Hand-over after the customer visit. The buyer is a telecommunications service company that builds its own ground stations. It wants a spin-stabilised communications satellite for geostationary orbit, delivered on a wheeled handling dolly. Volume: two sets a year.

- Service: two C-band channels of 8 W, 6 GHz up and 4 GHz down, for stations between 15 and 50 degrees north. Command and beacon links work from any side. The body spins at 50 rpm, 60 at most.
- Power: 28 V bus, 280 W in sunlight, 200 W through a 70-minute eclipse. No single electrical failure may silence both channels.
- Launcher: room 2,500 mm across and 3,400 mm above the separation plane; 1,050 kg fuelled; 8 g along the axis with 2 g across. Its clamp band needs a flange of 1,036 mm with a 15-degree ramp, and its spigot a recess of 988 by 3 mm.
- Apogee motor, specified by the buyer: 900 mm across, 1,490 long, 580 kg, 43,460 N. Flange 930 mm, 24 M6 on 917, pilot 903.4.
- At least 40 kg of hydrazine, at 22 bar.
- Hall: the loaded dolly passes a 4.3 m door, two people move it on a level floor, and it stands a 10-degree lean. The satellite turns by hand and locks. Lifting points hold twice their share of the launch weight.
- Safety: at least three separate barriers before any igniter or thruster valve. The buyer's technicians connect batteries, arm and fuel from outside.

Price aim: 14 million euros a set, which leaves about 600,000 for the pieces we make, tooling included.

We have a general metal and assembly shop with a clean room, and suppliers for castings, forgings, mouldings, composites, sections, spun parts, boards and coatings.

## Design

## How big a drum 280 W needs

A cell blanket that gives 0.44 A averaged over a turn yields 0.44 × 28 = 12.3 W with the Sun square to the axis. In June the Sun stands 23.4° off that and is 3 % weaker, which leaves 12.3 × cos 23.4° × 0.97 = 11.0 W, so 280 W takes 26 of them. Two shells of 13 give 320 W at best and 285 W in June, when blankets of 0.4 A would give only 259 W. With shells 710 mm high the drum is 2,100 mm across. A 1,900 mm drum of the same height would give 285 × 1.9 / 2.1 = 258 W, so it loses. One Earth sensor's barrel reaches furthest out, to a radius of 1,132 mm, so the satellite sweeps 2,264 mm.

One tall shell would have to pass over every sensor and thruster. Two shells with a 165 mm band between them leave a place for ports, hatch and lifting points, and each shell comes off by itself.

Carbon skins would be lighter. But all the shells' aluminium skins weigh only 9.1 m² × 1 mm × 2.68 = 24 kg, and the mass limit leaves 140 kg. The price aim settles it: 0.5 mm aluminium skins on 9 mm honeycomb, with one panel design for both shells, turned over for the upper one.

The eclipse takes 200 × 70 / 60 = 233 Wh. Two batteries of 24 V and 15 Ah hold 720 Wh.

## A straight path for motor and launcher loads

At 8 g the launch force is 910 × 9.81 × 8 = 71 kN. A strut frame would bring it to a few points, while both the motor and the launcher offer round flanges. A 2 mm tube, 952 mm outside, carries it at 71,000 / (π × 950 × 2) = 12 MPa and leaves 24 mm round the motor's case. By the rivets' estimate below, 2 g across raise that to 12 × 110 / 62 = 21 MPa. Buckling, cut to 0.4 for dents, starts near 0.4 × 0.6 × 70,000 × 2 / 475 = 71 MPa.

The motor's flange sits under its ring, so thrust presses the joint shut. Its 24 screws only hang the motor: 580 × 9.81 × 8 / 24 = 1.9 kN each. The same 8 g load each of the ring's 32 rivets with 1.42 kN, or 119 MPa of bearing in the 2 mm wall; thrust gives slightly less. At the tube's foot 96 rivets of 6 mm see 62 MPa from the axial load; with 2 g across, the estimate is 110 MPa.

Spun and rolled hoops scatter too much to fit each other. The four joints between closed hoops have a 0.8 mm radial gap, filled with liquid shim in a jig before the holes are reamed together. That is cheaper than machining every hoop. The separation ring is machined from plate and the motor ring from a seamless ring, since their faces set fit and thrust line.

## Keeping the spin stable

A spinning body settles about its axis of greatest inertia. Batteries, amplifiers and tanks therefore stand far out on a honeycomb deck, propped by eight struts to the tube. The estimate, tanks empty, is 257 kg m² about the spin axis against 239 across it. That is a thin margin, to be worked out again with the changes named below, and measured. Two ball dampers take out wobble, and trim plates at both ends of the drum balance the finished body.

## An antenna that stands still

A fixed antenna would spread its power all round. The Earth fills 17.4 of 360 degrees, so that costs 10 log(360 / 17.4) = 13 dB. The antenna is turned back against the spin instead.

The horn's mouth is 202 mm inside. By 70 λ/D its beam is 17 degrees wide at 6 GHz and 26 at 4 GHz. A larger mouth would drop the edge stations on the uplink. The horn tilts 3 degrees toward the northern stations, and a rear arm balances it. Above it, two rings with twelve slots each serve beacon and command all round.

The transponders stay in the spinning body, so only radio signals cross the joint, through a coaxial rotary joint. Putting them on the antenna would need slip rings for power.

## The despin drive

Two angular contact bearings, 174 mm apart, carry a hollow titanium shaft. A spring preloads them to 220 N, 2.5 times the weight of the 9 kg that they carry. Drag is about 0.002 × 440 N × 29 mm = 0.03 N m. A direct motor gives 0.216 N m/A × 2.3 A = 0.5 N m at its peak and is rated at 0.3, for up to 60 rpm. A geared motor would add wear and backlash for torque that isn't needed.

The shaft nut's rim stands 0.2 mm off the thrust ring and catches the shaft at launch. Aluminium housing and titanium shaft close that gap only after 0.2 / (174 × 15e-6) = 77 K of warming.

## Tanks that drain on the ground and in the spin

Each of four titanium tanks is a sphere that runs into a 90-degree cone, leaning 45 degrees outward. Its tip is both the lowest and the outermost point. A plain sphere with one outlet would drain in only one of the two cases. The highest stress is round the cone, where it leaves the sphere: 2.2 × 167.7 / 2.5 = 148 MPa, against a yield of about 275. The spheres alone hold 79 litres, so 45 kg of hydrazine leaves room for nitrogen.

Seventeen titanium pipes of 6 by 0.8 mm join tanks, valves and six thrusters. They are welded bare and tested before their heaters are wound on.

## Two halves, four barriers

Each half has its own shell, battery, boards, transponder and motor winding. They share the earth, the antenna's lines, the Sun sensor and the speed pickup; each despin board feeds these two sensors through its own fuse and diode.

Four things stand before any valve or igniter: the arming plug, the separation switch, a high-side switch worked by the telemetry unit, and a low-side switch worked by the command board. The harness rings the tube in clips, and each shell unplugs at one connector.

## Lifting, rolling and turning

Twice a quarter of the launch weight is 4.5 kN a lifting point. Each fitting hangs on the tenon of a post, so its screws carry no shear. The post stands over a strut, which sees 4.5 × 561 / 325 = 7.8 kN, or 89 MPa.

The dolly is a welded steel box frame with a ball-race turntable and four screw clamps to lock it. A swivelling wheel sweeps 50 + 90 = 140 mm, but the rear jacks stand only 98 mm from their castors' centres. The rear castors are therefore fixed, and the front ones steer.

## Making two a year

Casting or moulding tools would be spread over only two sets a year. Plates and sheets are cut by laser and folded or rolled, most rings are rolled from constant sections, and cones are spun with open shapes and one wall thickness. Pieces with close fits, threads or radio bores are mostly turned or milled. Bearings, motor, resolver, thrusters, valves, transponders, castors and turntable are bought.

## Build order and service

After the dolly come the tube and its hoops, then deck, tanks, boxes, pipes, struts and harness. The despin drive, its gold cover, the upper platform and the antenna follow, then the shells and the band. The apogee motor enters last, from below, with the safe plug already in. On the dolly, a hatch in the band gives access to the battery, safe and arming plugs. The fill stubs and the umbilical are also reached through the band.

## Check against the brief

The model that follows still lacks three changes named below: the cells' reserve for age, the batteries' converters, and leads and probes of each channel's own. All three hold up its release, because the brief asks for them.

- Channels: two bought 8 W amplifiers, met. Beam, command and beacon coverage: to be tested on a range.
- Spin of 60 rpm: within the drive's rating; life to be tested.
- 280 W: met while the cells are new, with 320 × cos 23.4° × 0.97 = 285 W in June. Missed as they age, since only 5 W are spare. Their loss over the years that the buyer wants has to be worked out. The blankets need that much more output; they will cost more, and the shells' 6 A junction boxes, which carry 13 × 0.44 = 5.7 A now, must be rated to match.
- Eclipse: met on capacity, at 32 % discharge. The 28 V are missed, as the bus then sags to the batteries' 24 V; the units are to be tested at that. Each power board needs a converter that lifts the battery's voltage to 28 V; its losses and heat have to be worked out.
- Single electrical failure: missed in one place. Power and control are doubled, but both channels share the rotary joint and, each way, one lead and one probe. Horn and bearings are single too. Each channel needs its own leads and probes, through a five-channel joint; whether that fits the shaft, and what it does to the beam, has to be worked out.
- Launcher room: met, 2,264 mm across in 2,500 and 3,011 high in 3,400. Flange: met, 1,036 mm with a 15-degree ramp. Recess: met, 988 by 3 mm. The nozzle shield's rim and screw heads hang 0.5 + 1.65 = 2.15 mm under the separation ring's lip and would stand in the recess, so all but the outer 4 mm of the lip sits 2.5 mm above it. Only the separation switches' plungers reach down to the separation plane. A face there presses them in by 2 mm, and a wide spigot by its 3 mm more. A narrow spigot needs a pad under each switch, or the switches would stay closed.
- Mass: 910 kg estimated of 1,050 allowed, met; to be weighed. Launch loads: to be tested. The end of the apogee burn can be harder along the axis, with about 400 kg left: 43,460 / (400 × 9.81) = 11 g. Deck, struts and despin drive have to be worked out for that before release.
- Motor fit: met, with 0.3 mm a side at the pilot. On its way in, the flange passes the adapter's inner lip with only 1.2 mm a side, so the motor must be guided.
- Hydrazine: 45 kg where 40 are asked, met. 22 bar: to be proof-tested.
- Door: 3,826 mm under 4,300, met.
- Moving, with empty tanks: about 1,075 × 9.81 × 0.02 = 210 N of push, to be tested. On average a castor carries 269 kg. A doorsill is enough to rock the frame onto one diagonal. A fuelled satellite at its mass limit and the dolly's estimated 210 kg would then put (1,050 + 210) / 2 = 630 kg on each of two castors. That is 40 % too much for castors of 450 kg, so all four are rated for 700.
- Lean: wheels about 380 mm out under a centre of mass near 1.5 m tip at 14 degrees; to be tested.
- Turning and locking: provided; the clamps' hold is to be tested. Lifting: to be proof-tested.
- Barriers: four on the stand. Three are left, as the brief asks, in a lift, where the separation switches are free, and on the launcher, where the arming plug is in. There it is met only if the spigot or pads press the switches in, so the buyer must still tell us the spigot's width. Outside access: met, through the hatch and the band's openings.
- Price: not costed; the pieces we make, with their tooling, have to be priced against the 600,000 euros. Aluminium shells, one panel design, shimmed hoops and the lack of moulds serve it.

One weakness stays open: the antenna's centre of mass lies about 3 mm off the axis, which the drum's plates can't cancel. The estimated tilt of the spin axis is 0.05 degrees at most. Whether the beam can bear that, or the antenna needs a counterweight, has to be worked out before release.

design.py (build123d, millimetres) builds the pieces and their assembly, and ends with product, the parts list, where each made piece names the folder of its shop programs. Its other words: bodies: what moves as one, the first standing still; joins: how the copies of a body hold; joints: a tree, each at 0 in the pose drawn; stops: copies that meet at the end of a range; cables: drawn only; order: each copy with the way it comes from, and how far; show: about six seconds of the product at work; yearly: how many are made in a year; spec: the ratings, loads, sizes and flows of such a product; drives: what moves each axis; tools: tool points with their payload. Part 1 of 6:

FILE: design.py
"""The spin axis is z. Azimuths (az) count from +x toward +y. Rings, cones and panels that go round
that axis have their origin on it, many at floor level; other pieces are built about their own middle."""
import math
import random
from collections import namedtuple

from build123d import *


# ---- Dolly. Its own x runs along the front side, its y to the rear.
DOLLY_AZ = 31
FRAME_HALF, FRAME_CUT = 595, 90  # a square with its corners cut off
FRAME_W, FRAME_H, FRAME_WALL, FRAME_Z = 40, 70, 3, 208
FRAME_TOP = FRAME_Z + FRAME_H
PLATE_T = 12  # castor plates, gussets and tow lug
GUSSET_LEG = 330
WHEEL_D, WHEEL_W, WHEEL_RIM, WHEEL_HUB, AXLE_D = 180, 50, 140, 60, 16
CASTOR_TOP, CASTOR_T, CASTOR_BOLTS = FRAME_Z - PLATE_T, 5, (105, 80)
CHEEK_T, TRAIL, SWIVEL_TURN = 6, 50, -9
FRONT_CASTOR, REAR_CASTOR = (380, -535), (432, 470)
TOW_LUG_AT, TOW_LUG_W, TOW_LUG_EYE = (0, 235), 70, 22
TOW_BAR_D, TOW_BAR_L, TOW_BAR_EYE, TOW_BAR_AT, TOW_BAR_SLOPE = 20, 350, 20, (280, 250), 10
TOW_BUSH_D, TOW_BUSH_BORE = 14.5, 9  # keeps the bolt from crushing the frame
JACK_AT, JACK_D, JACK_PITCH, JACK_TRAVEL, JACK_LIFT = (524, 436), 27, 3, 100, 8  # up from the floor, and on down
FOOT_D, FOOT_H, FOOT_SPIGOT, FOOT_FLOOR, FOOT_GROOVE = 58, 30, 16, 11, (11, 6)
SLEEVE_D, SLEEVE_L, SLEEVE_THREAD = 50, 160, 60
JACK_L, JACK_SPIGOT, JACK_PIN = JACK_TRAVEL + SLEEVE_L + JACK_LIFT, 14, 5
JACK_WHEEL_D, JACK_HUB = 100, 30
TURNTABLE_R, TURNTABLE_BOLT_R, STAND_BOLT_R = (532, 566, 598), 582, 548  # its balls and bolt circles
BASE_RING_R, BASE_RING_Z = (530, 600), (307, 332)
TOP_RING_R, TOP_RING_Z = (462, 522), (795, 815)
STAND_AZ, POSTS, POST_D, POST_WALL, POST_R = 2, 8, 35, 3, (560, 492)
POST_LEAN = math.degrees(math.atan2(POST_R[0] - POST_R[1], TOP_RING_Z[0] - BASE_RING_Z[1]))
POST_L = math.hypot(POST_R[0] - POST_R[1], TOP_RING_Z[0] - BASE_RING_Z[1])
KEEPER, KEEPER_R, KEEPER_AZ = (6, 25, 46), 607, 9
CLAMP_AZ = 55, 125, 225, 315  # on the dolly, the rear pair first
CLAMP_R, CLAMP_REACH, CLAMP_D, CLAMP_PITCH, CLAMP_TRAVEL = 628, 50, 14, 2, 45
SOCKET_D, SOCKET_H, STEM_D, STEM_NUT, STEM_WASHER_T = 36, 42, 22, 12, 3
ARM_W, ARM_H, ARM_SPIGOT, PAD_D, PAD_H = 28, 24, 18, 26, 8
ARM_Z = BASE_RING_Z[1] + PAD_H + CLAMP_TRAVEL
CLAMP_L, CLAMP_SPIGOT, CLAMP_PIN, CLAMP_WHEEL_D, CLAMP_HUB = 96, 10, 4, 76, 22
CLIP, CLIP_T, CLIP_SPREAD = (23, 33, 25), 6, 5.3  # lip, leg, length
CLIP_R = TOP_RING_R[1] + CLIP_T

# ---- Adapter and central tube
SEAM_AZ = 3.5  # where the halves of tube, decks and hoops meet
SEP_Z, SEP_FLANGE_R, SEP_T, SEP_H = TOP_RING_Z[1], 518, 4, 50
RAMP, RAMP_R, RAMP_T = 15, 505, 7  # a launcher's V clamp band bears on this slope
SEP_PILOT_R, SEP_PILOT_H = 494, 3  # a recess for the launcher's spigot, which takes the shear
SEP_LIP_R, SEP_LIP_T, SWITCH_AT, SWITCH_L = 470, 6, (481, 47), 40  # the lip carries two separation switches and the nozzle shield
SEP_STEP_R, SEP_LIP_Z = 490, SEP_Z + SEP_PILOT_H + 2.5  # inside this step the lip stands higher, which keeps the shield's rim and screw heads out of the recess
NOZZLE_SHIELD_R, NOZZLE_SHIELD_TOP, NOZZLE_SHIELD_T, NOZZLE_SHIELD_BEND, NOZZLE_SHIELD_BOLT_R, NOZZLE_SHIELD_BOLTS = (281, 295, 465, 489), 841, 0.5, 5, 480, 24
SKIN_T, ADAPTER_R, ADAPTER_Z = 2, 499, (872, 1105, 1140)  # foot and top of the cone, top of its collar
TUBE_R, TUBE_Z = 476, (1108, 2330)  # outside
SLIP = 0.8  # radial gap between spun, rolled and machined hoops: it takes their scatter, and is filled with liquid shim before they are riveted
SKIRT_R = TUBE_R + SLIP
STRINGERS, STRINGER_Z, HAT_W, HAT_H, HAT_BRIM, HAT_T, HAT_TAPER = 16, (832, 1098), 20, 16, 12, 1, 54
DOUBLER_T, DOUBLER_ARC, DOUBLER_Z, DOUBLER_ROWS, DOUBLER_RIVETS, DOUBLER_PITCH = 1, 17, (822.5, 868), (836, 854), 7, 2.3
TUBE_RIVETS, COLLAR_RIVET_COUNT, COLLAR_RIVET_Z = 32, 96, TUBE_Z[0] + 14  # the collar's bear 110 MPa at launch, under 8 g along the axis and 2 g across it
MOTOR_D, MOTOR_L, NOZZLE_D, NOZZLE_Z = 900, 1490, 556.8, 835
MOTOR_SEAT_Z, MOTOR_FLANGE_R, MOTOR_FLANGE_T, MOTOR_BOLT_R, MOTOR_BOLTS = 1800, 465, 10, 458.5, 24
MOTOR_BARREL, MOTOR_DOME, THROAT_D, MOTOR_NECK_R, MOTOR_BOSS_R, MOTOR_BLANKET_T, BLANKET_BANDS = 220, 280, 130, 150, 70, 1.5, 4
PILOT_R, PILOT_H, PILOT_PLAY, MOTOR_RING_H, MOTOR_RING_T, MOTOR_RING_FLANGE = 452, 6, 0.3, 38, 4, 8
ARMING_AT, ARMING_D, WALL_SOCKET_Z, WALL_SOCKET = (300, 138.5, 1504), 70, 1300, (14, 8.5)  # reached from below, beside the nozzle

# ---- Decks, struts and longerons
DECK_Z, CORE_T, DECK_SKIN, DECK_R, DECK_RIM_T = 1525, 28, 1, (478, 1038), 8
DECK_TOP = DECK_Z + CORE_T + 2 * DECK_SKIN
PLATFORM_TOP, PLATFORM_SKIN, PLATFORM_R, PLATFORM_SEAT_R = 2639, 0.3, (222, 1015), 243  # the upper shell's leads pass outside it
PLATFORM_Z = PLATFORM_TOP - CORE_T - 2 * PLATFORM_SKIN
INSERT_D, TUBE_RING_W, TUBE_RING_T, DECK_BOLT_R, DECK_RIVET_Z, CABLE_WAY_D = 14, 36, 3, 500, DECK_Z - 19, 30
MAIN_AZ, LONGERON_R, LONGERON_W, LONGERON_T = 26, 1005, 25, 2
CLEAT, CLEAT_T, CLEAT_HOLE = 25, 6, 15
LUG_W, LUG_H, LUG_T, LUG_PIN, STRUT_PIN = 50, 34, 6, 22, 8  # a tee
Lug = namedtuple("Lug", "length holes offset")  # the pin stands off the middle, so that the strut's line passes between the screws
STRUT_LUG, HOIST_LUG = Lug(50, (28, 34), 8), Lug(76, (56, 34), 22)
STRUT_FOOT_Z, STRUT_HEAD_R, STRUT_D, STRUT_WALL = 1178, 960, 20, 1.5
STRUT_RING_Z, STRUT_RING_W, STRUT_RING_T, STRUT_RING_LEG = (1101, 1139, 1197), (49, 32), 4, 5  # two flanges spread the struts' pull round the tube
STRUT_FOOT_R = TUBE_R + STRUT_RING_LEG + LUG_PIN
TANG_T, TANG_L, TANG_END, STRUT_END_L, STRUT_SPIGOT = 8, 35, 12, 40, 40
STRUT_RUN, STRUT_RISE = STRUT_HEAD_R - STRUT_FOOT_R, DECK_Z - LUG_PIN - STRUT_FOOT_Z
STRUT_L = math.hypot(STRUT_RUN, STRUT_RISE)  # from pin to pin
RIB, RIB_T, RIB_Z = 15, 2, (1850, 2280)
CONE_SKIRT, CONE_FLARE, CONE_TOP_R, CONE_HOLE_R, GROMMET_Z = 30, (2, 10), 186, 150, 2480
CONE_RING_R, CONE_RING_T = (CONE_HOLE_R, 256), 5
CONE_TOP = PLATFORM_Z - CONE_RING_T
# Each hoist fitting hangs on the tenon of a post and is screwed to two blocks on it; the post's foot is screwed through the deck to a strut's lug.
HOIST_POST_T, HOIST_POST_R, HOIST_POST_HEAD, HOIST_TAB_R = 10, 945, 30, 1036
TENON_H, TENON_R, TENON_SLOT, MORTISE, MORTISE_ROUND = 40, 1055, (20, 44), (18, 40.2, 10), 3
FOOT_BLOCK, FOOT_BOLTS = (HOIST_LUG.length, 20, 25), 24
HOIST_BLOCK, HOIST_BLOCK_R, HOIST_BLOCK_BOLTS = (32, 20, 158), 1022.7, (-40, 0, 40)

# ---- Solar drum
DRUM_R, DRUM_Z, SHELL_H, BAND_H = 1050, 1060, 710, 165
BAND_Z = DRUM_Z + SHELL_H, DRUM_Z + SHELL_H + BAND_H
DRUM_TOP = BAND_Z[1] + SHELL_H
PANELS, COLUMNS, PANEL_AZ = 13, 6, 246.4  # 78 columns of cells round each shell
PANEL_ARC = 360 / PANELS
CELL_T, ROW_PITCH, ROW_GAP, LANE = 1, 20.7, 1.5, 4.5  # a lane is the white line between columns and between blocks
LOWER_BLOCKS, UPPER_BLOCKS = (8, 8, 8, 9), (7, 9, 8, 9)  # rows of cells, from below
PATCH_W, PATCH_ROWS, BUSH_D, BUSH_HEAD, BUSH_FLOAT = 42, 3, 12, 20, 2  # each bush finds its screw, and is then potted in its panel
SHELL_SKIN, SHELL_CORE = 0.5, 9
SHELL_R = DRUM_R - CELL_T - 2 * SHELL_SKIN - SHELL_CORE  # inside
RIM_T, END_RIM_W, END_RIM_T, END_RIM_EDGE, RIM_BOLT_R, RIM_BOLTS = 6, 55, 3, 10, 1003, 16
SEAM_BAR, SEAM_BAR_WALL, FIN_T, FIN_H, BOND_LINE = (8.8, 30), 1, 1.2, 12, 0.1  # both skins lap onto a bar at each seam, and onto the rims at their ends
EARTH_STRAP_W, EARTH_STRAP_T = 10, 0.5
PANEL_H = SHELL_H - 2 * RIM_T
FIXING_AZ, FIXING_Z = PANEL_ARC / 2 + 1.2, DECK_Z + 15  # in the white patch
LEAD_HOLE_D, LEAD_HOLE_Z, LEAD_DROP, LEAD_CLIP, LEAD_EYE = 6, 400, 30, (20, 16), (9, 11)
COLLECTOR, COLLECTOR_PANELS, COLLECTOR_Z = (80, 50, 14), (9, 4), (1300, 2000)
SHIELD_T, SHIELD_R, SHIELD_BOLT_R, SHIELD_HOLE, LEDGE_R, BLANKET_R = 0.3, (509, 1035), (518, 1026), 76, (1017, 1036), (252, 993)
SHIELD_Z = STRUT_RING_Z[0] - SHIELD_T
SHIELD_RIBS, SHIELD_RIB, SHIELD_RIB_T, SHIELD_RIB_R, SHIELD_EDGE = 9, (12, 20), 0.5, (528, 1014), 1.5  # on each half

# ---- Waist band
BAND_R, BAND_T, BAND_AZ, BAND_PANELS, BAND_PITCHES, BAND_ROWS = 1045, 1, 29, 8, 17, (9, 19)
BAND_ARC = 360 / BAND_PANELS
BAND_RING_H, BAND_RING_T, BAND_RING_FLANGE, BAND_RING_LIP = 30, 6, 3, 8
HOIST_W, HOIST_H, HOIST_T, HOIST_BOLTS = 70, 156, 7, (36, 137)
SHELF_Y, SHELF_T, SHELF_OUT, SHELF_EYE, EYE_OUT = 21, 14, 69, 13, 51  # the eye takes an M12 swivel hoist ring, with 34 of land for its nut
WEB_W, WEB_OUT, WEB_FOOT = 32, 34, -60
PORT_Z, EARTH_AZ, BAFFLE_D, BAFFLE_TIP, BAFFLE_L, BAFFLE_THREAD = 1832, (237.3, 244.6), 50, 35, (91, 58), 32
EARTH_CANT = 5  # one sensor looks so far south and the other north, so that a tilt lengthens one chord of the Earth and shortens the other
UMBILICAL_AZ, COVER, COVER_Z, COVER_RIVETS, COVER_SWELL = 273.3, (104, 100), 1854, (130, 82), (0, 2, 3, 2, 0, 2, 3, 2, 0)
SUN_AZ, SUN_Z, SUN_MASK, SUN_SLIT, SUN_SLIT_PITCH = 317.2, 1850, (72, 76), (58, 20), 29
HATCH_AZ, HATCH_ARC, HATCH_H, HATCH_BORDER, HATCH_TAB = 327, 12.4, 160, 7, (14, 24)
FILL_AZ, FILL_STUBS, VENT_Z = 336.4, ((-5, 140), (-21, 110)), 1873  # nitrogen and hydrazine: height from the port line, reach
PURGE_AZ, PURGE_Z, PURGE_D = 187, 1825, 16
STRAP_AZ, STRAP, STRAP_ROWS, SEAM_STRAP, SEAM_RIVET = 247.6, (26, 115), (1810, 1852, 1895), (32, 100), 8
SUN_RIVETS = 48, 65

# ---- Equipment
BRACKET_W, BRACKET_T, BRACKET_SIDES = 90, 2, (45, 18)  # a channel, deeper at its root
BASE, BASE_T, BASE_OUT, BASE_BOLTS = 100, 6, 18, (76, 72)
BRACKET_H = PORT_Z - DECK_TOP + 40
SENSOR_R, UNIT, UNIT_BOLTS, UNIT_HOLE, UNIT_TAP, NOSE_L = 965, 60, 44, 42, 12, 75
SERVICE_BODY, SERVICE_NOSE, SERVICE_BORE, ARMING_PLUG = 25, 12, 34, (44, 30)
ARMING_BAR, ARMING_BAR_Z, ARMING_PITCH = (170, 56), (22, 42), 60  # three receptacles behind the hatch: batteries, ordnance, and a blind one that parks the idle plug
THRUSTER_BODY, THRUSTER_L, THRUSTER_D, STUB_L = 80, 147, 38, 12
RADIAL_AT, SPIN_AT, SPIN_CANT, AXIAL_AT, AXIAL_Z = (897, 42), (880, 57), 40, (800, 63), 1110
HANGER_SIDES, HANGER_OUT, HANGER_H = (32, 45), 48, DECK_Z - AXIAL_Z
TANK_AT, TANK_Z, TANK_R, TANK_T, TANK_HOLE = 730, 1770, 167.7, 2.5, 16  # dome and cone have one wall, and meet flush on both sides
# A cone of 90 degrees leans 45 outward: its tip is both the lowest place on the ground and the outermost in the spin.
TANK_LEAN, TANK_TIP_R, OUTLET_AT, OUTLET_D, OUTLET_BORE = 45, 14, 160, 12, 8
TANK_OUT = TANK_R + TANK_T
TANK_POLE, TANK_TIP = math.sqrt(TANK_OUT ** 2 - (TANK_HOLE / 2) ** 2), TANK_OUT * math.sqrt(2) - TANK_TIP_R
GIRTH_T, GIRTH_W, TANK_BOLT_R = 4, 10, 190
TANK_STAND_R, TANK_STAND_BOLT_R = (115, 174, 176, 202), 150
OUTLET_WAY_D, OUTLET_WAY_BORE, OUTLET_WINDOW, OUTLET_WINDOW_AT = 44, 40, (27, 40, 3), 154  # deck and stand let a tank through with its cross welded on
PIPE_D, PIPE_WALL, PIPE_BEND, MAIN_LEAD, RUN_Z, TEE, GAS_NECK, TRANSDUCER_L = 6, 0.8, 18, 60, 1440, 18, 24, 66
LAGGING_D, BARE_END, TANK_HEATER_AT, TANK_HEATER_ARC, THERMOSTAT = 8, 10, 68, 16, (14, 8)
SADDLE, SADDLE_CAP, SADDLE_REACH, SADDLE_SQUEEZE, MAIN_SADDLES, FILL_SADDLES = (24, 16, 25), 8, 10, 0.3, (-385, -125, 125, 385), (60, 280)
MAIN_Z, PIPE_WAY_D = DECK_Z - SADDLE[2], 16
VALVE_AT, VALVE_H, VALVE_PORTS, VALVE_EARS = (820, 48), 35, (-45, -15, 15, 45), 136
BAY_AZ = 71, 161  # transponder bay and battery bay; the other two lie opposite
AMPLIFIER_AT, AMPLIFIER, BATTERY_AT, BATTERY, EAR_T = 775, (100, 380, 85), (900, 156), (150, 330, 124), 4  # far out, so that the spin axis has the greatest inertia
TELEMETRY_AT, TELEMETRY = (900, 140), (130, 200, 130)
CASE_AT, CASE_SIDE, CASE, CASE_WALL, CASE_FLOOR, CASE_BOLTS, LID_T = (650, 745), 105, (130, 200, 45), 6, 6, (112, 182), 6  # thick against the electrons of the orbit
BOARD, BOARD_T, BOARD_AT, BOARD_BOLTS, BOSS_D = (76, 156), 1.6, (12, 0, 12), ((60, 140), (60, 50)), 9
SOCKETS, SOCKET_TAIL, PLUG_L, HEADER_X = [(-42, y) for y in (-50, 0, 50)], 19, 47, -25
GAP_PAD, GAP_PAD_AT, RESISTOR_AT, RESISTOR = (28, 56, 7.5), (-6, -17), 630, (30, 90, 18)
DAMPER_Z, DAMPER_D, DAMPER_WALL, DAMPER_L, DAMPER_CLIPS, DAMPER_PLUG, DAMPER_BALL = 2150, 25, 1.5, 400, 300, 6, 21
P_CLIP_D, P_CLIP_T, P_CLIP_HOLE, P_CLIP_W = 25, 2.3, 22, 15
HARNESS_Z, HARNESS_R, HARNESS_AZ, RISER_R = 1800, TUBE_R + P_CLIP_D / 2 + P_CLIP_T, MAIN_AZ + 22.5, 600
WEIGHT, WEIGHT_BOLTS = (60, 108, 15), 80
DECK_WEIGHT_R, DECK_WEIGHT_AZ, PLATFORM_WEIGHT_R, PLATFORM_WEIGHT_AZ = (600, 900), 267, 700, (101.5, 125.5)  # under each deck, these cancel the layout's own unbalance
# Eight stations at each end of the drum, open from outside, trim the finished satellite: plates are taken off or stacked up to five high.
TRIM, TRIM_EDGE, TRIM_BOLTS, TRIM_R, TRIM_AZ, TRIM_STATIONS = (40, 70, 3), 8, 44, (1026, 975), SEAM_AZ + 18, 8

# ---- Despin drive. Its z counts from the top of the pedestal.
DRIVE_Z, PEDESTAL_R, PEDESTAL_T, PEDESTAL_BOLT_R = 2912, (60, 81, 158, 184), 3, 172
HOUSING_R, HOUSING_FLANGE_R, HOUSING_BOLT_R, HOUSING_FLANGE_T = 59, 78, 68, 6
HOUSING_Z, HOUSING_END, HOUSING_SPIGOT_R, HOUSING_ROOM_R = (-80, 100), 12, 55, 47.5
BEARING_BORE, BEARING_OD, BEARING_W, BALL_D, BALLS = 50, 66, 8, 4, 26
SEAT_R, SEAT_FLANGE_R, SEAT_FLANGE_T, SEAT_DEPTH = 37, 45, 7, 7
# Journals and seats are ground: k5 for the upper bearing; g5 lets the lower one follow its spring.
JOURNAL_R, SLEEVE_SEAT_R = (BEARING_BORE / 2 + 0.005, BEARING_BORE / 2 - 0.01), BEARING_OD / 2 - 0.005
STATOR_D, STACK, WINDING, STATOR_BORE, AIR_GAP, ROTOR_BORE, SLOTS, POLES, STATOR_Z = 100, 15, 6, 75, 0.6, 62, 24, 28, 40
RESOLVER_Z, RESOLVER_H, RESOLVER_BORE, RESOLVER_SEAT, OIL_RING_H = -48, 14, 72, 56, 8
ROTOR_FLAT, ROTOR_COLLAR, RING_LAND, DOWEL_D, DOWEL_L = 1, (3, 12), 2.25, 4, 10  # flats and dowels clock rotors, shaft, liner and antenna to each other
SHAFT_BORE, SHAFT_FLANGE_R, SHAFT_BOLT_R, SHAFT_TOP, SHAFT_END, SEAL_GAP = 32, 43, 36.5, 116, -112, 0.15
NUT_THREAD, NUT_PITCH, NUT_H, LOCK_NUT_D, SPRING_H, SPRING_T, WAVES, THRUST_RING_T = 45, 1.5, 10, 61, 3, 0.8, 4, 3
# The nut is drawn tight on the shaft's shoulder, over a shim that is picked to leave this gap between its rim and the thrust ring.
# The rim catches the shaft at launch; housing and shaft would close the gap only 75 K above the hall's temperature.
SNUBBER_GAP, SHIM_D, SHIM_T = 0.2, 56, 0.5
LEAD_WAY_D, LEAD_WAY_SPREAD, DRIVE_SOCKET_AT = 5, 5, (47, 113)
UPPER_BEARING_TOP = HOUSING_Z[1] - SEAT_DEPTH + BEARING_W
NUT_Z = HOUSING_Z[0] + SEAT_DEPTH - BEARING_W - THRUST_RING_T - SPRING_H
TOOTH_WHEEL_R, TOOTH_WHEEL_T, TEETH, TOOTH_H, INDEX_R = 47, 3, 32, 6, 37
TOOTH_WHEEL_Z = NUT_Z - SHIM_T - NUT_H - TOOTH_WHEEL_T
SHAFT_FLAT, SHAFT_FLAT_L = 20.5, 17  # clocks the toothed wheel
PILLAR_R, PILLAR_L, SENSOR_PLATE_T, PICKUP_D = 53.5, 45, 5, 8
PLATE_Z = HOUSING_Z[0] - PILLAR_L
LINER_BORE, LINER_FLANGE_R, LINER_FLANGE_T, ANTENNA_BOLT_R = 25, 65, 10, 58
JOINT_D, JOINT_L, JOINT_BOLT_R, JOINT_PORT_R, JOINT_REACH = 50, 70, 20, 16, 24
JOINT_STEM_D, JOINT_NOSE, HUB_SOCKET_D, HUB_SOCKET_Z = 20, (16, 14), 30, 20  # the rotor's stem plugs into the hub as the antenna is lowered

# ---- Antenna
CAN_R, CAN_TOP, CAN_T, CAN_SKIRT, CAN_FOOT_R, CAN_BOLT_R = 199, 3037, 0.8, 40, 218, 209
CAN_RIVETS, CAN_RIVET_Z = 16, 3025
CAN_SEAM_AZ = 100
HUB_Z, HUB_H, HUB_R, HUB_BORE, HUB_SEAT, HUB_WAY_D = DRIVE_Z + SHAFT_TOP + LINER_FLANGE_T, 210, 46, 50, 31, 9
HUB_WEB, HUB_WAY_Z, HUB_WAY_AZ = (86, 162), (40, 176), (180, 105, 75)  # the guide crosses in a solid web, and the lines go round it
BEAM_Z, BEAM_TILT, GUIDE_D, GUIDE_BORE = 3162, 3, 66, 56
THROAT_FLANGE, HORN_START, HORN_END, HORN_D, HORN_T, WINDOW_H = (87, 87, 99), 146, 370, (62, 204), 1.2, 8
WINDOW_RIM, FILM_T, WINDOW_VENTS = (5, 2.75), 0.25, (88, 6)  # the film is electrically thin, and its holes let the feed's air out
POLARISER_END, REAR_END, REAR_D, REAR_SPIGOT = 196, 353, 45, (40, 14)
RECEIVE_BORE, RECEIVE_SHORT, PROBE_D, PROBE_REACH = 35, 20, 8, 12  # this bore passes 6 GHz and stops 4 GHz; the probe stands a quarter wave before its end
TUNER_R, TUNER_Z = 32, (62, 77, 92)  # three pairs of screws at 45 degrees to the probes make the beam circular
LAUNCHER = 17, 6, 35  # the sending probe: its thread, its head, and the tip of its pin
LEG_AT, LEG_L, LEG_D, LEG_SPIGOT, ELBOW_DROP, ELBOW_OUT, ELBOW_L = 314, 148, (37, 45), 24, 121, 54, 34
LEG_BORE, LEG_SHORT, FILTER = 18, ELBOW_DROP + 12, (13, 70)  # with the probe rod the leg is a 50 ohm line
# Polariser, rear arm and leg are turned thin, so that they balance the horn about the spin axis; their ribs take the probes and the leg, and carry the wraps
FEED_WALL, PROBE_RIB, LEG_RIB_W, LEG_COLLAR, ELBOW_RIB_W = 2, ((44, 104), (45, 120)), 40, 8, 20
MAST_D, MAST_WALL, MAST_SOCKET, SPACER_D, SPACER_L = 55, 2, 30, 70, (56, 35.5)
COLLAR_Z, COLLAR_D, COLLAR_NECK_R, DISC_Z = 3520, 140, 60.7, 3582
DISC_T, DISC_D = 3, dict(lower=159, white=94, clear=135, top=137)
MAST_TOP = DISC_Z + 5 * DISC_T + 2 * sum(SPACER_L)
# The head of the mast is a coaxial line: a rod inside a stack of rings, two of which radiate through slanted slots.
HEAD_BORE, HEAD_JOINT, HEAD_SPIGOT, HEAD_SOCKET, COLLAR_WEB = 62, 66, 7, 4.5, 6
HEAD_SLOTS, HEAD_SLOT_W, HEAD_SLOT_DEPTH, BEACON_SLOT, COMMAND_SLOT = 12, 3, 8, (38, 45), (25, -45)  # half waves of 4 and 6 GHz, and their slants
FEED_ROD, FEED_NECK, BEAD = (6, 190), 3, (12, 12)
FEED_Z = DISC_Z - HEAD_SOCKET
MAST_L = FEED_Z - COLLAR_WEB - 0.5 - (HUB_Z + HUB_H - MAST_SOCKET)
LOOP_R, LOOP_LEG, LOOP_D, LOOP_SEAT = 22, 26, 3, 8
# Crinkled gold foil wraps keep the Sun off the antenna. Each lies on a line of (r, z) in the frame of the piece under it.
WRAP_T, WRAP_CREASE, WRAP_PITCH, WRAP_PLAY = 1.5, 2.5, 14, 0.1
HORN_WRAP = (33, 31), (33, 70), (43.5, 88), (43.5, 98), (34, 122), (34, 150), (102.1, 362)
ARM_WRAP = (33, 31), (33, 46), (41, 57), (45, 120), (45, 140), (28.5, 196), (22.5, 286), (22.5, 337), (15, REAR_END)
LEG_WRAP = (18.5, 6), (18.5, 95), (22.5, 103), (22.5, 141), (15, LEG_L)
HUB_WRAP = (51, 12), (51, 42), (38, 73), (46, 89), (46, 161), (41, 178), (46, 195), (46, 209)
MAST_WRAP = (41, HUB_Z + HUB_H), (53, 3374), (60.7, 3506), (64, COLLAR_Z), (70, 3533), (70, 3547), (50, 3563)
SPACER_WRAP = (SPACER_D / 2, 1), (SPACER_D / 2, SPACER_L[0] - 1)


# ======== Places, and the holes that they share

UP = (Align.CENTER, Align.CENTER, Align.MIN)
DOWN = (Align.CENTER, Align.CENTER, Align.MAX)
FLIP = Rot(180, 0, 0)
Holes = namedtuple("Holes", "places d depth tapped pitch reamed sunk", defaults=(False, None, False, 0))  # each goes down its place's -z
Rolled = namedtuple("Rolled", "r t az z holes windows", defaults=((), ()))  # holes (az, z, d); windows (az, z, width, height)


def polar(r, az, z=0):
    """Upright, with x pointing away from the spin axis."""
    return Rot(0, 0, az) * Pos(r, 0, z)


def radial(r, az, z):
    """With z pointing away from the spin axis, and y up."""
    return polar(r, az, z) * Rot(0, 90, 0) * Rot(0, 0, 90)


def spaced(count, first=0):
    return [first + 360 * k / count for k in range(count)]


def circle_of(count, r, z, first=0):
    return [polar(r, az, z) for az in spaced(count, first)]


def corners(w, h, z=0):
    return [Pos(x * w / 2, y * h / 2, z) for x in (-1, 1) for y in (-1, 1)]


def each(outer, inner):
    return [a * b for a in outer for b in inner]


def shifted(places, z):
    return [p * Pos(0, 0, z) for p in places]


def behind(places, grip):
    """On the far side of a grip, facing the other way."""
    return [p * Pos(0, 0, -grip) * FLIP for p in places]


def azimuth(place):
    return math.degrees(math.atan2(place.position.Y, place.position.X)) % 360


def half_of(az):
    return int((az - SEAM_AZ) % 360 // 180)


def in_half(places, half=0):
    return [p for p in places if half_of(azimuth(p)) == half]


def spot(r, az, z):
    return polar(r, az, z).position


HALVES = [Rot(0, 0, az) for az in spaced(2)]
QUARTERS = [Rot(0, 0, az) for az in spaced(4)]
BRANCHES = QUARTERS[:2]

DOLLY = Rot(0, 0, DOLLY_AZ)
SIDES = [Location(), Rot(0, 180, 0)]  # a flat piece turned over is its own mirror image
JACKS = [DOLLY * Pos(x * JACK_AT[0], y * JACK_AT[1], 0) for x, y in ((1, 1), (-1, 1), (-1, -1), (1, -1))]
CLAMPS = [DOLLY * polar(CLAMP_R, az) for az in CLAMP_AZ]
CLAMP_SCREWS = [c * Pos(-CLAMP_REACH, 0, BASE_RING_Z[1]) for c in CLAMPS]
SWIVELS = [DOLLY * Pos(x * FRONT_CASTOR[0], FRONT_CASTOR[1], 0) for x in (1, -1)]
FORKS = [s * Rot(0, 0, SWIVEL_TURN) for s in SWIVELS]
FIXED_CASTORS = [DOLLY * Pos(x * REAR_CASTOR[0], REAR_CASTOR[1], 0) for x in (1, -1)]
WHEELS = each([f * Pos(0, TRAIL, 0) for f in FORKS] + FIXED_CASTORS, [Pos(0, 0, WHEEL_D / 2) * Rot(0, -90, 0)])
FORK_W = WHEEL_HUB + 1 + 2 * CHEEK_T
AXLES = shifted(WHEELS, FORK_W / 2)
CASTOR_SCREWS = behind(each(SWIVELS, corners(*CASTOR_BOLTS, CASTOR_TOP)) + each(FIXED_CASTORS, corners(*CASTOR_BOLTS[::-1], CASTOR_TOP)), CASTOR_T)
TOW_PIVOT = Pos(TOW_BAR_AT[0], -FRAME_HALF - TOW_BAR_D / 2, TOW_BAR_AT[1]) * Rot(90, 0, 0)
TOW_BAR = DOLLY * TOW_PIVOT * Rot(0, 0, TOW_BAR_SLOPE) * Rot(0, -90, 0) * Pos(0, 0, -TOW_BAR_EYE)
TOW_BOLT = [DOLLY * TOW_PIVOT * Pos(0, 0, TOW_BAR_D / 2)]
TURNTABLE_SCREWS = [polar(TURNTABLE_BOLT_R, az + side, FRAME_TOP + 12) for az in spaced(4, DOLLY_AZ + 45) for side in (-8, 8)]
STAND_SCREWS = circle_of(POSTS, STAND_BOLT_R, BASE_RING_Z[1], STAND_AZ + 22.5)
CLIP_AZ = [az + side * CLIP_SPREAD for az in spaced(POSTS, STAND_AZ + 22.5) for side in (-1, 1)]
CLIP_SCREWS = [radial(CLIP_R, az, sum(TOP_RING_Z) / 2) for az in CLIP_AZ]
CROSSWISE = Rot(0, 90, 0)
FOOT_PIN, JACK_WHEEL_PIN = Pos(0, (FOOT_GROOVE[0] + JACK_PIN) / 2 + 0.2, FOOT_H - 8) * CROSSWISE, Pos(0, 0, FOOT_H + JACK_L + 10) * CROSSWISE
CLAMP_WHEEL_PIN = Pos(0, 0, CLAMP_L + 7) * CROSSWISE

STRINGER_AZ = spaced(STRINGERS, STAND_AZ)
DOUBLER_AZ = spaced(STRINGERS, STAND_AZ + 180 / STRINGERS)
DOUBLER_SPOTS = [((k - (DOUBLER_RIVETS - 1) / 2) * DOUBLER_PITCH, z) for k in range(DOUBLER_RIVETS) for z in DOUBLER_ROWS]
ADAPTER_RIVETS = [radial(ADAPTER_R + DOUBLER_T, az + da, z) for az in DOUBLER_AZ for da, z in DOUBLER_SPOTS]
ADAPTER_SLOPE = (ADAPTER_R - TUBE_R + SKIN_T + SLIP) / (ADAPTER_Z[1] - ADAPTER_Z[0])
STRINGER_PLACES = [radial(ADAPTER_R + ADAPTER_SLOPE * (ADAPTER_Z[0] - STRINGER_Z[0]), az, STRINGER_Z[0]) * Rot(-math.degrees(math.atan(ADAPTER_SLOPE)), 0, 0) for az in STRINGER_AZ]
RIVET_AZ = spaced(TUBE_RIVETS, SEAM_AZ + 180 / TUBE_RIVETS)
COLLAR_RIVETS = [radial(TUBE_R + TUBE_RING_T, az, COLLAR_RIVET_Z) for az in spaced(COLLAR_RIVET_COUNT, SEAM_AZ + 180 / COLLAR_RIVET_COUNT)]
DECK_RING_RIVETS = [radial(TUBE_R + TUBE_RING_T, az, DECK_RIVET_Z) for az in RIVET_AZ]
MOTOR_RING_RIVETS = [radial(TUBE_R, az, MOTOR_SEAT_Z + 24) for az in RIVET_AZ]
CONE_RIVETS = [radial(SKIRT_R + SKIN_T, az, TUBE_Z[1] - 17) for az in RIVET_AZ]
MOTOR_SCREWS = behind(circle_of(MOTOR_BOLTS, MOTOR_BOLT_R, MOTOR_SEAT_Z, SEAM_AZ), MOTOR_FLANGE_T)
SWITCHES = circle_of(2, SWITCH_AT[0], SEP_LIP_Z + SEP_LIP_T, SWITCH_AT[1])
NOZZLE_SHIELD_SCREWS = behind(circle_of(NOZZLE_SHIELD_BOLTS, NOZZLE_SHIELD_BOLT_R, SEP_LIP_Z, SWITCH_AT[1] + 180 / NOZZLE_SHIELD_BOLTS), NOZZLE_SHIELD_T)
WALL_SOCKETS = [radial(TUBE_R, az, WALL_SOCKET_Z) for az in spaced(2, HARNESS_AZ)]
IGNITER = polar(*ARMING_AT) * FLIP
CONE_FOOT_Z = TUBE_Z[1] + 5
CONE_LEAN = math.degrees(math.atan2(SKIRT_R - CONE_TOP_R, CONE_TOP - SKIN_T - CONE_FOOT_Z))
GROMMETS = [radial(SKIRT_R - (GROMMET_Z - CONE_FOOT_Z) * math.tan(math.radians(CONE_LEAN)), az, GROMMET_Z) * Rot(-CONE_LEAN, 0, 0) * Pos(0, 0, SKIN_T) for az in spaced(2, HARNESS_AZ)]

STRUT_AZ = spaced(8, MAIN_AZ)
HOIST_AZ, LONGERON_AZ = STRUT_AZ[::2], STRUT_AZ[1::2]
LONGERON_PLACES, HOIST_POSTS = [polar(LONGERON_R, az) for az in LONGERON_AZ], [Rot(0, 0, az) for az in HOIST_AZ]
CLEAT_LEVELS = [Pos(0, 0, DECK_TOP), Pos(0, 0, BAND_Z[0] + BAND_RING_FLANGE), Pos(0, 0, BAND_Z[1] - BAND_RING_FLANGE) * FLIP,
                Pos(-LONGERON_W / 2, LONGERON_W / 2, PLATFORM_Z) * Rot(0, 0, 90) * FLIP]
POST_HEAD = [Pos(LONGERON_R - HOIST_POST_HEAD / 2, y * HOIST_POST_T / 2, PLATFORM_Z) * Rot(0, 0, 90 * y) * FLIP for y in (1, -1)]
CLEATS, POST_CLEATS = each(LONGERON_PLACES, CLEAT_LEVELS), each(HOIST_POSTS, POST_HEAD)
CLEAT_BACK, CLEAT_SOLE = Pos(CLEAT_T, 0, CLEAT_HOLE) * CROSSWISE, Pos(CLEAT_HOLE, 0, CLEAT_T)
CLEAT_RIVETS, POST_RIVETS = each(CLEATS, [CLEAT_BACK]), each(POST_CLEATS[::2], [CLEAT_BACK])
FOOT_SCREWS, LOWER_RING_RIVETS, UPPER_RING_RIVETS = (each(CLEATS[k::4], [CLEAT_SOLE]) for k in range(3))
HEAD_SCREWS = each(CLEATS[3::4] + POST_CLEATS, [CLEAT_SOLE])
SIDEWAYS = Rot(90, 0, 0)
FOOT_BLOCK_R = STRUT_HEAD_R + HOIST_LUG.offset
FOOT_BLOCK_SEATS = [Pos(FOOT_BLOCK_R, 0, DECK_TOP) * turn * Pos(0, HOIST_POST_T / 2, 0) for turn in HALVES]
HOIST_BLOCK_SEATS = [Pos(HOIST_BLOCK_R, 0, sum(BAND_Z) / 2) * turn * Pos(0, HOIST_POST_T / 2, 0) for turn in (Location(), FLIP)]
FOOT_BLOCK_EYES = [Pos(x * FOOT_BOLTS / 2, FOOT_BLOCK[1], FOOT_BLOCK[2] / 2) * Rot(-90, 0, 0) for x in (-1, 1)]
HOIST_BLOCK_EYES = [Pos(0, HOIST_BLOCK[1], z) * Rot(-90, 0, 0) for z in HOIST_BLOCK_BOLTS]
POST_EYES = each(FOOT_BLOCK_SEATS[:1], FOOT_BLOCK_EYES) + each(HOIST_BLOCK_SEATS[:1], HOIST_BLOCK_EYES)
POST_BOLTS = each(HOIST_POSTS, POST_EYES)


def lug_sole(lug):
    return [Pos(-lug.offset, 0, 0) * place for place in corners(*lug.holes, LUG_T)]


TUBE_LUGS = [radial(TUBE_R + STRUT_RING_LEG, az, STRUT_FOOT_Z) * Rot(0, 0, 90) for az in STRUT_AZ]  # each lug's origin lies under its pin
HOIST_LUGS, DECK_LUGS = ([polar(STRUT_HEAD_R, az, DECK_Z) * Rot(0, 180, 0) for az in lot] for lot in (HOIST_AZ, LONGERON_AZ))
LUG_EYE = Pos(0, -LUG_T / 2, LUG_PIN) * SIDEWAYS
LUG_RIVETS, LUG_SCREWS, THROUGH_SCREWS = each(TUBE_LUGS, lug_sole(STRUT_LUG)), each(DECK_LUGS, lug_sole(STRUT_LUG)), each(HOIST_LUGS, lug_sole(HOIST_LUG))
STRUTS = [Rot(0, 0, az) * Pos(STRUT_FOOT_R, -(LUG_T + TANG_T) / 2, STRUT_FOOT_Z) * Rot(0, math.degrees(math.atan2(STRUT_RUN, STRUT_RISE)), 0) for az in STRUT_AZ]
STRUT_ENDS = each(STRUTS, [Location(), Pos(0, 0, STRUT_L) * FLIP])
STRUT_BOLTS = each(STRUT_ENDS[::2] + [strut * Pos(0, 0, STRUT_L) for strut in STRUTS], [SIDEWAYS * Pos(0, 0, TANG_T / 2)])
DECK_RING_SCREWS = behind(circle_of(RIM_BOLTS, DECK_BOLT_R, DECK_Z, SEAM_AZ + 180 / RIM_BOLTS), TUBE_RING_T)
PLATFORM_SCREWS = circle_of(8, PLATFORM_SEAT_R, PLATFORM_TOP, MAIN_AZ)
RIM_SCREWS = circle_of(RIM_BOLTS, RIM_BOLT_R, PLATFORM_TOP + END_RIM_T, SEAM_AZ + 180 / RIM_BOLTS)
STRAP_RUN = RIM_SCREWS[0].position - PLATFORM_SCREWS[0].position
EARTH_STRAPS = each(HALVES, [Pos(PLATFORM_SCREWS[0].position) * Rot(0, 0, math.degrees(math.atan2(STRAP_RUN.Y, STRAP_RUN.X)))])


def over_straps(screws):
    """The first screw of each half holds an end of an earth strap."""
    return [place * Pos(0, 0, EARTH_STRAP_T * (k % (len(screws) // 2) == 0)) for k, place in enumerate(screws)]


SHIELD_AZ = [SEAM_AZ + SHIELD_EDGE + k * (90 - SHIELD_EDGE) / (SHIELD_RIBS - 1) for k in range(2 * SHIELD_RIBS - 1)]  # at each rib, and midway
INNER_SHIELD_SCREWS, OUTER_SHIELD_SCREWS = (each(HALVES, [polar(r, az, SHIELD_Z) * FLIP for az in lot]) for r, lot in zip(SHIELD_BOLT_R, (SHIELD_AZ[::2], SHIELD_AZ)))

LOWER_PANELS = [polar(0, az, DRUM_Z + RIM_T) for az in spaced(PANELS, PANEL_AZ)]
UPPER_BLANKETS = [polar(0, az, BAND_Z[1] + RIM_T) for az in spaced(PANELS, PANEL_AZ)]
UPPER_PANELS = [polar(0, az + PANEL_ARC, DRUM_TOP - RIM_T) * FLIP for az in spaced(PANELS, PANEL_AZ)]
BUSHES = [radial(DRUM_R - CELL_T, az + FIXING_AZ, FIXING_Z) for az in spaced(PANELS, PANEL_AZ)]
SEAM_BARS = [polar(SHELL_R + SHELL_SKIN + (SHELL_CORE - BOND_LINE) / 2, az, z + RIM_T + FIN_H) for z in (DRUM_Z, BAND_Z[1]) for az in spaced(PANELS, PANEL_AZ)]
LEAD_Z = DRUM_Z + RIM_T + LEAD_HOLE_Z, DRUM_TOP - RIM_T - LEAD_HOLE_Z
LEAD_CLIPS = [radial(SHELL_R - 0.05, az, z - LEAD_DROP) * Rot(0, 180, 0) for z in LEAD_Z for az in spaced(2 * PANELS, PANEL_AZ + PANEL_ARC / 4)]
COLLECTORS = [radial(SHELL_R, PANEL_AZ + (k + 0.5) * PANEL_ARC, z) * Rot(0, 180, 0) for k, z in zip(COLLECTOR_PANELS, COLLECTOR_Z)]
COLLECTOR_SOCKET = Pos(0, 0, COLLECTOR[2])

HOISTS = [radial(BAND_R + BAND_T, az, sum(BAND_Z) / 2) for az in HOIST_AZ]
HOIST_SCREWS = each(HOISTS, corners(*HOIST_BOLTS, HOIST_T))
BAND_SPOTS = [(az + k * BAND_ARC / BAND_PITCHES, z) for az in spaced(BAND_PANELS, BAND_AZ) for k in range(1, BAND_PITCHES)
              for z in (BAND_Z[0] + BAND_ROWS[k % 2], BAND_Z[1] - BAND_ROWS[k % 2])]
BAND_SPOTS = [(az % 360, z) for az, z in BAND_SPOTS if min(abs(az % 360 - h) for h in HOIST_AZ) > 2]
HATCH_SPOTS = [(az, z) for az, z in BAND_SPOTS if abs(az - HATCH_AZ) < HATCH_ARC / 2 - 1]
BAND_SCREWS = [radial(BAND_R + BAND_T, az, z) for az, z in BAND_SPOTS if abs(az - HATCH_AZ) > HATCH_ARC / 2 + 0.2]
HATCH_SCREWS = [radial(BAND_R + 3 * BAND_T, az, z) for az, z in HATCH_SPOTS]
COVER_SPOTS = [(UMBILICAL_AZ + math.degrees(p.position.X / BAND_R), COVER_Z + p.position.Y) for p in corners(*COVER_RIVETS)]
SEAM_STRAP_AZ = BAND_AZ + 5 * BAND_ARC
STRAP_SPOTS, SEAM_SPOTS = ([(az, z) for z in STRAP_ROWS] for az in (STRAP_AZ, SEAM_STRAP_AZ - math.degrees(SEAM_RIVET / BAND_R)))
SUN_SPOTS = [(SUN_AZ + math.degrees(p.position.X / BAND_R), SUN_Z + p.position.Y) for p in corners(*SUN_RIVETS)]
BAND_RIVETS = [radial(BAND_R + layers * BAND_T, az, z) for layers, spots in ((1, COVER_SPOTS), (1, SEAM_SPOTS), (2, STRAP_SPOTS), (2, SUN_SPOTS)) for az, z in spots]

EARTH_BRACKETS = [radial(SENSOR_R, az, DECK_TOP) for az in EARTH_AZ]
FRONT_BRACKETS = [radial(SENSOR_R, az, DECK_TOP) for az in (SUN_AZ, UMBILICAL_AZ, HATCH_AZ, FILL_AZ)]
THRUSTER_BRACKETS = each(BRANCHES, [radial(*RADIAL_AT, DECK_TOP)]) + [
    b * radial(*SPIN_AT, DECK_TOP) * Rot(0, cant, 0) * Pos(0, 0, THRUSTER_BODY / 2) for b, cant in zip(BRANCHES, (SPIN_CANT, -SPIN_CANT))]
BRACKETS = EARTH_BRACKETS + FRONT_BRACKETS + THRUSTER_BRACKETS
PORT = Pos(0, PORT_Z - DECK_TOP, 0)
HANGERS = each(BRANCHES, [radial(AXIAL_AT[0] - HANGER_OUT, AXIAL_AT[1], AXIAL_Z)])
HANGER_PORT = Pos(0, 0, HANGER_OUT) * Rot(90, 0, 0) * Rot(0, 0, -90)
BASES = each(BRACKETS, [Pos(0, 0, BASE_OUT) * Rot(-90, 0, 0)]) + each(HANGERS, [Pos(0, HANGER_H, BASE_OUT) * Rot(90, 0, 0)])
BASE_EYES = corners(*BASE_BOLTS, BASE_T)
BRACKET_SCREWS = each(BASES, BASE_EYES)
EARTH_SENSORS = [bracket * PORT * Rot(0, 0, roll) for bracket, roll in zip(EARTH_BRACKETS, (90, -90))]
BAFFLE_SEAT = Pos(0, 0, NOSE_L) * Rot(0, -EARTH_CANT, 0)
FRONT_UNITS = each(FRONT_BRACKETS, [PORT * Pos(0, 0, BRACKET_T)])
THRUSTERS = each(THRUSTER_BRACKETS, [PORT]) + each(HANGERS, [HANGER_PORT])  # radial, spin, axial
UNIT_SCREWS = (each(EARTH_SENSORS, corners(UNIT_BOLTS, UNIT_BOLTS, BRACKET_T)) + behind(each(FRONT_UNITS, corners(UNIT_BOLTS, UNIT_BOLTS)), BRACKET_T)
               + each(THRUSTERS[:4], corners(UNIT_BOLTS, UNIT_BOLTS, BRACKET_T)) + each(THRUSTERS[4:], corners(UNIT_BOLTS, UNIT_BOLTS, BASE_T)))
UNIT_SOCKET = Pos(0, UNIT / 2, -THRUSTER_BODY / 2) * Rot(-90, 0, 0)
THRUSTER_INLET = Pos(0, -UNIT / 2 - STUB_L, -THRUSTER_BODY / 2) * Rot(90, 0, 0)
FILL_INLET, GAS_INLET = (Rot(0, 0, turn) * Pos(0, -UNIT / 2 - 6 - STUB_L, BASE_OUT - BRACKET_T) * SIDEWAYS for turn in (0, 180))
SERVICE_FACE = Pos(0, COVER_Z - PORT_Z - 4, SERVICE_BODY + SERVICE_NOSE)
ARMING_FACES = [Pos(x * ARMING_PITCH, SERVICE_FACE.position.Y, ARMING_BAR_Z[1]) for x in (-1, 0, 1)]
FIRING_SOCKETS = behind(ARMING_FACES[::2], ARMING_BAR_Z[1] - ARMING_BAR_Z[0])  # each half's ordnance lines have their own

TANKS = [polar(TANK_AT, az, TANK_Z) for az in HOIST_AZ]
TANK_AXIS = Rot(0, -TANK_LEAN, 0)  # toward the gas
GIRTH_EYES, TANK_STAND_EYES = circle_of(4, TANK_BOLT_R, GIRTH_T / 2, 45), circle_of(6, TANK_STAND_BOLT_R, DECK_TOP - TANK_Z + SKIN_T, 30)
TANK_SCREWS, TANK_STAND_SCREWS = each(TANKS, GIRTH_EYES), each(TANKS, TANK_STAND_EYES)
OUTLET = Pos(OUTLET_AT, 0, OUTLET_AT - TANK_TIP * math.sqrt(2))
TEES = [polar(TANK_AT + OUTLET_AT, az, MAIN_Z) for az in HOIST_AZ]
GAS_TEES = each(TANKS, [TANK_AXIS * Pos(0, 0, TANK_POLE + GAS_NECK)])
TRANSDUCERS = [TEES[2] * Pos(-TEE, 0, 0) * Rot(0, -90, 0), GAS_TEES[0] * Pos(0, -TEE, 0) * SIDEWAYS]
TANK_HEATERS = each(TANKS, [Rot(0, TANK_HEATER_AT, 0)])
VALVES = each(BRANCHES, [polar(*VALVE_AT, DECK_Z)])
VALVE_EAR_HOLES = [Pos(x * VALVE_EARS / 2, 0, -EAR_T) * FLIP for x in (-1, 1)]
VALVE_SCREWS = each(VALVES, VALVE_EAR_HOLES)
VALVE_SOCKET = Pos(-20, 20, -VALVE_H / 2) * Rot(-90, 0, 0)
VALVE_MOUTHS = [VALVES[0] * Pos(x, 0, -VALVE_H - STUB_L) for x in VALVE_PORTS]  # inlet, axial, spin, radial


def level(place, z):
    return Vector(place.position.X, place.position.Y, z)


def rising_to(mouth, inlet):
    return [mouth.position, level(mouth, RUN_Z), level(inlet, RUN_Z), inlet.position]


def ring_main(tees, lead):
    return [(tees[0] * Pos(0, y, 0)).position for y in (TEE, lead)] + [(tees[1] * Pos(0, -y, 0)).position for y in (lead, TEE)]


def saddle(start, end, along, face):
    """Under a straight run of pipe, so far from its start; face points away from what the saddle stands on."""
    way = (end - start).normalized()
    return Plane(start + way * along, x_dir=face.cross(way), z_dir=face).location * Pos(-SADDLE_REACH, 0, -SADDLE[2])


GAS_LEAD = (TUBE_R + SADDLE[2]) * math.sqrt(2) - math.hypot(GAS_TEES[0].position.X, GAS_TEES[0].position.Y)  # brings the pipe's middle to a saddle on the tube
GAS_Z, DOWN_HANGER = GAS_TEES[0].position.Z, (-BRACKET_W / 2 - SADDLE[2], 30)
PIPES = dict(  # the corners of each centre line
    main=ring_main(TEES, MAIN_LEAD),
    feed=[(TEES[0] * Pos(-x, 0, 0)).position for x in (TEE, 60)] + [level(VALVE_MOUTHS[0], RUN_Z), VALVE_MOUTHS[0].position],
    radial=rising_to(VALVE_MOUTHS[3], THRUSTERS[0] * THRUSTER_INLET),
    spin=rising_to(VALVE_MOUTHS[2], THRUSTERS[2] * THRUSTER_INLET),
    axial=[VALVE_MOUTHS[1].position, level(VALVE_MOUTHS[1], RUN_Z - 30)] + [(HANGERS[0] * Pos(DOWN_HANGER[0], y, DOWN_HANGER[1])).position for y in (260, 120)]
    + [(THRUSTERS[4] * THRUSTER_INLET * Pos(0, 0, z)).position for z in (60, 0)],
    fill=[(TEES[3] * Pos(*p)).position for p in ((-TEE, 0, 0), (-70, 0, 0), (-70, 90, -22), (-70, 170, -22), (-70, 230, 0))]
    + [level(FRONT_UNITS[3] * FILL_INLET, MAIN_Z), (FRONT_UNITS[3] * FILL_INLET).position],
    gas=ring_main(GAS_TEES, GAS_LEAD),
    charge=ring_main(GAS_TEES[3:] + GAS_TEES[:1], GAS_LEAD)[:2] + [(polar(TUBE_R + SADDLE[2], LONGERON_AZ[3], GAS_Z) * Pos(0, 50, 0)).position]
    + [(FRONT_UNITS[3] * GAS_INLET * Pos(0, 0, z)).position for z in (40, 0)])
PIPE_PLACES = dict(main=QUARTERS, feed=BRANCHES, radial=BRANCHES, spin=BRANCHES, axial=BRANCHES, fill=QUARTERS[:1], gas=QUARTERS[:3], charge=QUARTERS[:1])
MAIN_RUN, FILL_RUN = PIPES["main"][1:3], PIPES["fill"][4:6]
DECK_SADDLES = (each(QUARTERS, [saddle(*MAIN_RUN, (MAIN_RUN[1] - MAIN_RUN[0]).length / 2 + along, Vector(0, 0, -1)) for along in MAIN_SADDLES])
                + [saddle(*FILL_RUN, along, Vector(0, 0, -1)) for along in FILL_SADDLES])
HANGER_SADDLE = Pos(-BRACKET_W / 2, 190, DOWN_HANGER[1] - SADDLE_REACH) * Rot(0, -90, 0)
TUBE_SADDLES = [radial(TUBE_R, az, GAS_Z - SADDLE_REACH) * Rot(0, 0, 90) for az in LONGERON_AZ]
WALL_SADDLES = each(HANGERS, [HANGER_SADDLE]) + TUBE_SADDLES
SADDLES = DECK_SADDLES + WALL_SADDLES

AMPLIFIERS = each(HALVES, [polar(AMPLIFIER_AT, BAY_AZ[0], DECK_TOP)])
BATTERIES = each(HALVES, [polar(BATTERY_AT[0], BAY_AZ[1], DECK_TOP) * Pos(0, BATTERY_AT[1], 0)])
RESISTORS, RESISTOR_EARS = each(HALVES, [polar(RESISTOR_AT, BAY_AZ[1], DECK_TOP)]), [Pos(0, y * (RESISTOR[1] / 2 - 8), EAR_T) for y in (-1, 1)]
RECEIVERS = each(HALVES, [polar(CASE_AT[0], BAY_AZ[0], DECK_TOP) * Pos(0, CASE_SIDE, 0)])
TELEMETRY_UNITS = each(HALVES, [polar(TELEMETRY_AT[0], BAY_AZ[0], DECK_TOP) * Pos(0, TELEMETRY_AT[1], 0)])
COMMAND_CASES = each(HALVES, [polar(CASE_AT[0], BAY_AZ[0], DECK_TOP) * Pos(0, -CASE_SIDE, 0)])
POWER_CASES = each(HALVES, [polar(CASE_AT[1], BAY_AZ[1], DECK_TOP) * Pos(0, CASE_SIDE, 0)])
DESPIN_CASES = each(HALVES, [polar(CASE_AT[1], BAY_AZ[1], DECK_TOP) * Pos(0, -CASE_SIDE, 0)])
CASES = COMMAND_CASES + POWER_CASES + DESPIN_CASES
AMPLIFIER_EARS = corners(AMPLIFIER[0] - 18, AMPLIFIER[1] - 18, EAR_T)
BATTERY_EARS = corners(BATTERY[0] - 18, BATTERY[1] - 18, EAR_T)
EAR_SCREWS = each(AMPLIFIERS, AMPLIFIER_EARS) + each(BATTERIES, BATTERY_EARS) + each(RECEIVERS + TELEMETRY_UNITS, corners(*CASE_BOLTS, EAR_T)) + each(RESISTORS, RESISTOR_EARS)
CASE_SCREWS = each(CASES, corners(*CASE_BOLTS, CASE[2] + LID_T))
BOARD_EYES = [place for size in BOARD_BOLTS for place in corners(*size)]
BOSSES = each([Pos(*BOARD_AT)], BOARD_EYES)
BOARD_SCREWS = shifted(each(CASES, BOSSES), BOARD_T)
SOCKET_PLACES = each(CASES, [Pos(x, y, CASE[2] + LID_T) for x, y in SOCKETS])
AMPLIFIER_SOCKET, BATTERY_SOCKET, RECEIVER_SOCKET = Pos(0, 120, AMPLIFIER[2]), Pos(0, 0, BATTERY[2]), Pos(-35, 0, CASE[2])
AMPLIFIER_PORTS, RECEIVER_PORTS = [Pos(0, y, AMPLIFIER[2]) for y in (60, -120)], [Pos(-35, y, CASE[2]) for y in (-50, 50)]  # in and out; out and in
TELEMETRY_SOCKET, TELEMETRY_PORT = Pos(0, 0, TELEMETRY[2]), Pos(0, -50, TELEMETRY[2])
PLUGS = shifted(SOCKET_PLACES + each(AMPLIFIERS, [AMPLIFIER_SOCKET]) + each(BATTERIES, [BATTERY_SOCKET]) + each(RECEIVERS, [RECEIVER_SOCKET])
                + each(TELEMETRY_UNITS, [TELEMETRY_SOCKET]) + each(EARTH_SENSORS + THRUSTERS, [UNIT_SOCKET]) + each(FRONT_UNITS[:3], [FLIP]) + each(VALVES, [VALVE_SOCKET])
                + shifted(WALL_SOCKETS, WALL_SOCKET[0] - 4) + each(FRONT_UNITS[2:3], FIRING_SOCKETS), 4)
SHELL_SOCKETS, MOTOR_SOCKETS = each(COLLECTORS, [COLLECTOR_SOCKET]), behind(WALL_SOCKETS, WALL_SOCKET[1] - 4) + [IGNITER]
DAMPER_SEATS = [Pos(-LONGERON_W / 2 - P_CLIP_HOLE, LONGERON_W / 2, DAMPER_Z + end * DAMPER_CLIPS / 2) * Rot(-90, 0, 0) for end in (1, -1)]  # on a longeron's side
DAMPERS = each(LONGERON_PLACES[::2], [Pos(-LONGERON_W / 2 - P_CLIP_HOLE, (LONGERON_W + P_CLIP_D) / 2 + P_CLIP_T, DAMPER_Z)])
DAMPER_CLIP_PLACES = each(LONGERON_PLACES[::2], DAMPER_SEATS)
HARNESS_CLIPS = [radial(TUBE_R, az, HARNESS_Z) * Rot(0, 0, -90) for az in spaced(16, SEAM_AZ + 11.25)]
CLIP_EYE = Pos(P_CLIP_HOLE, 0, 1.6)
DAMPER_RIVETS, HARNESS_RIVETS = each(DAMPER_CLIP_PLACES, [CLIP_EYE]), each(HARNESS_CLIPS, [CLIP_EYE])
DECK_WEIGHTS, PLATFORM_WEIGHTS = [polar(r, DECK_WEIGHT_AZ, DECK_Z) * FLIP for r in DECK_WEIGHT_R], [polar(PLATFORM_WEIGHT_R, az, PLATFORM_Z) * FLIP for az in PLATFORM_WEIGHT_AZ]
WEIGHTS = DECK_WEIGHTS + PLATFORM_WEIGHTS
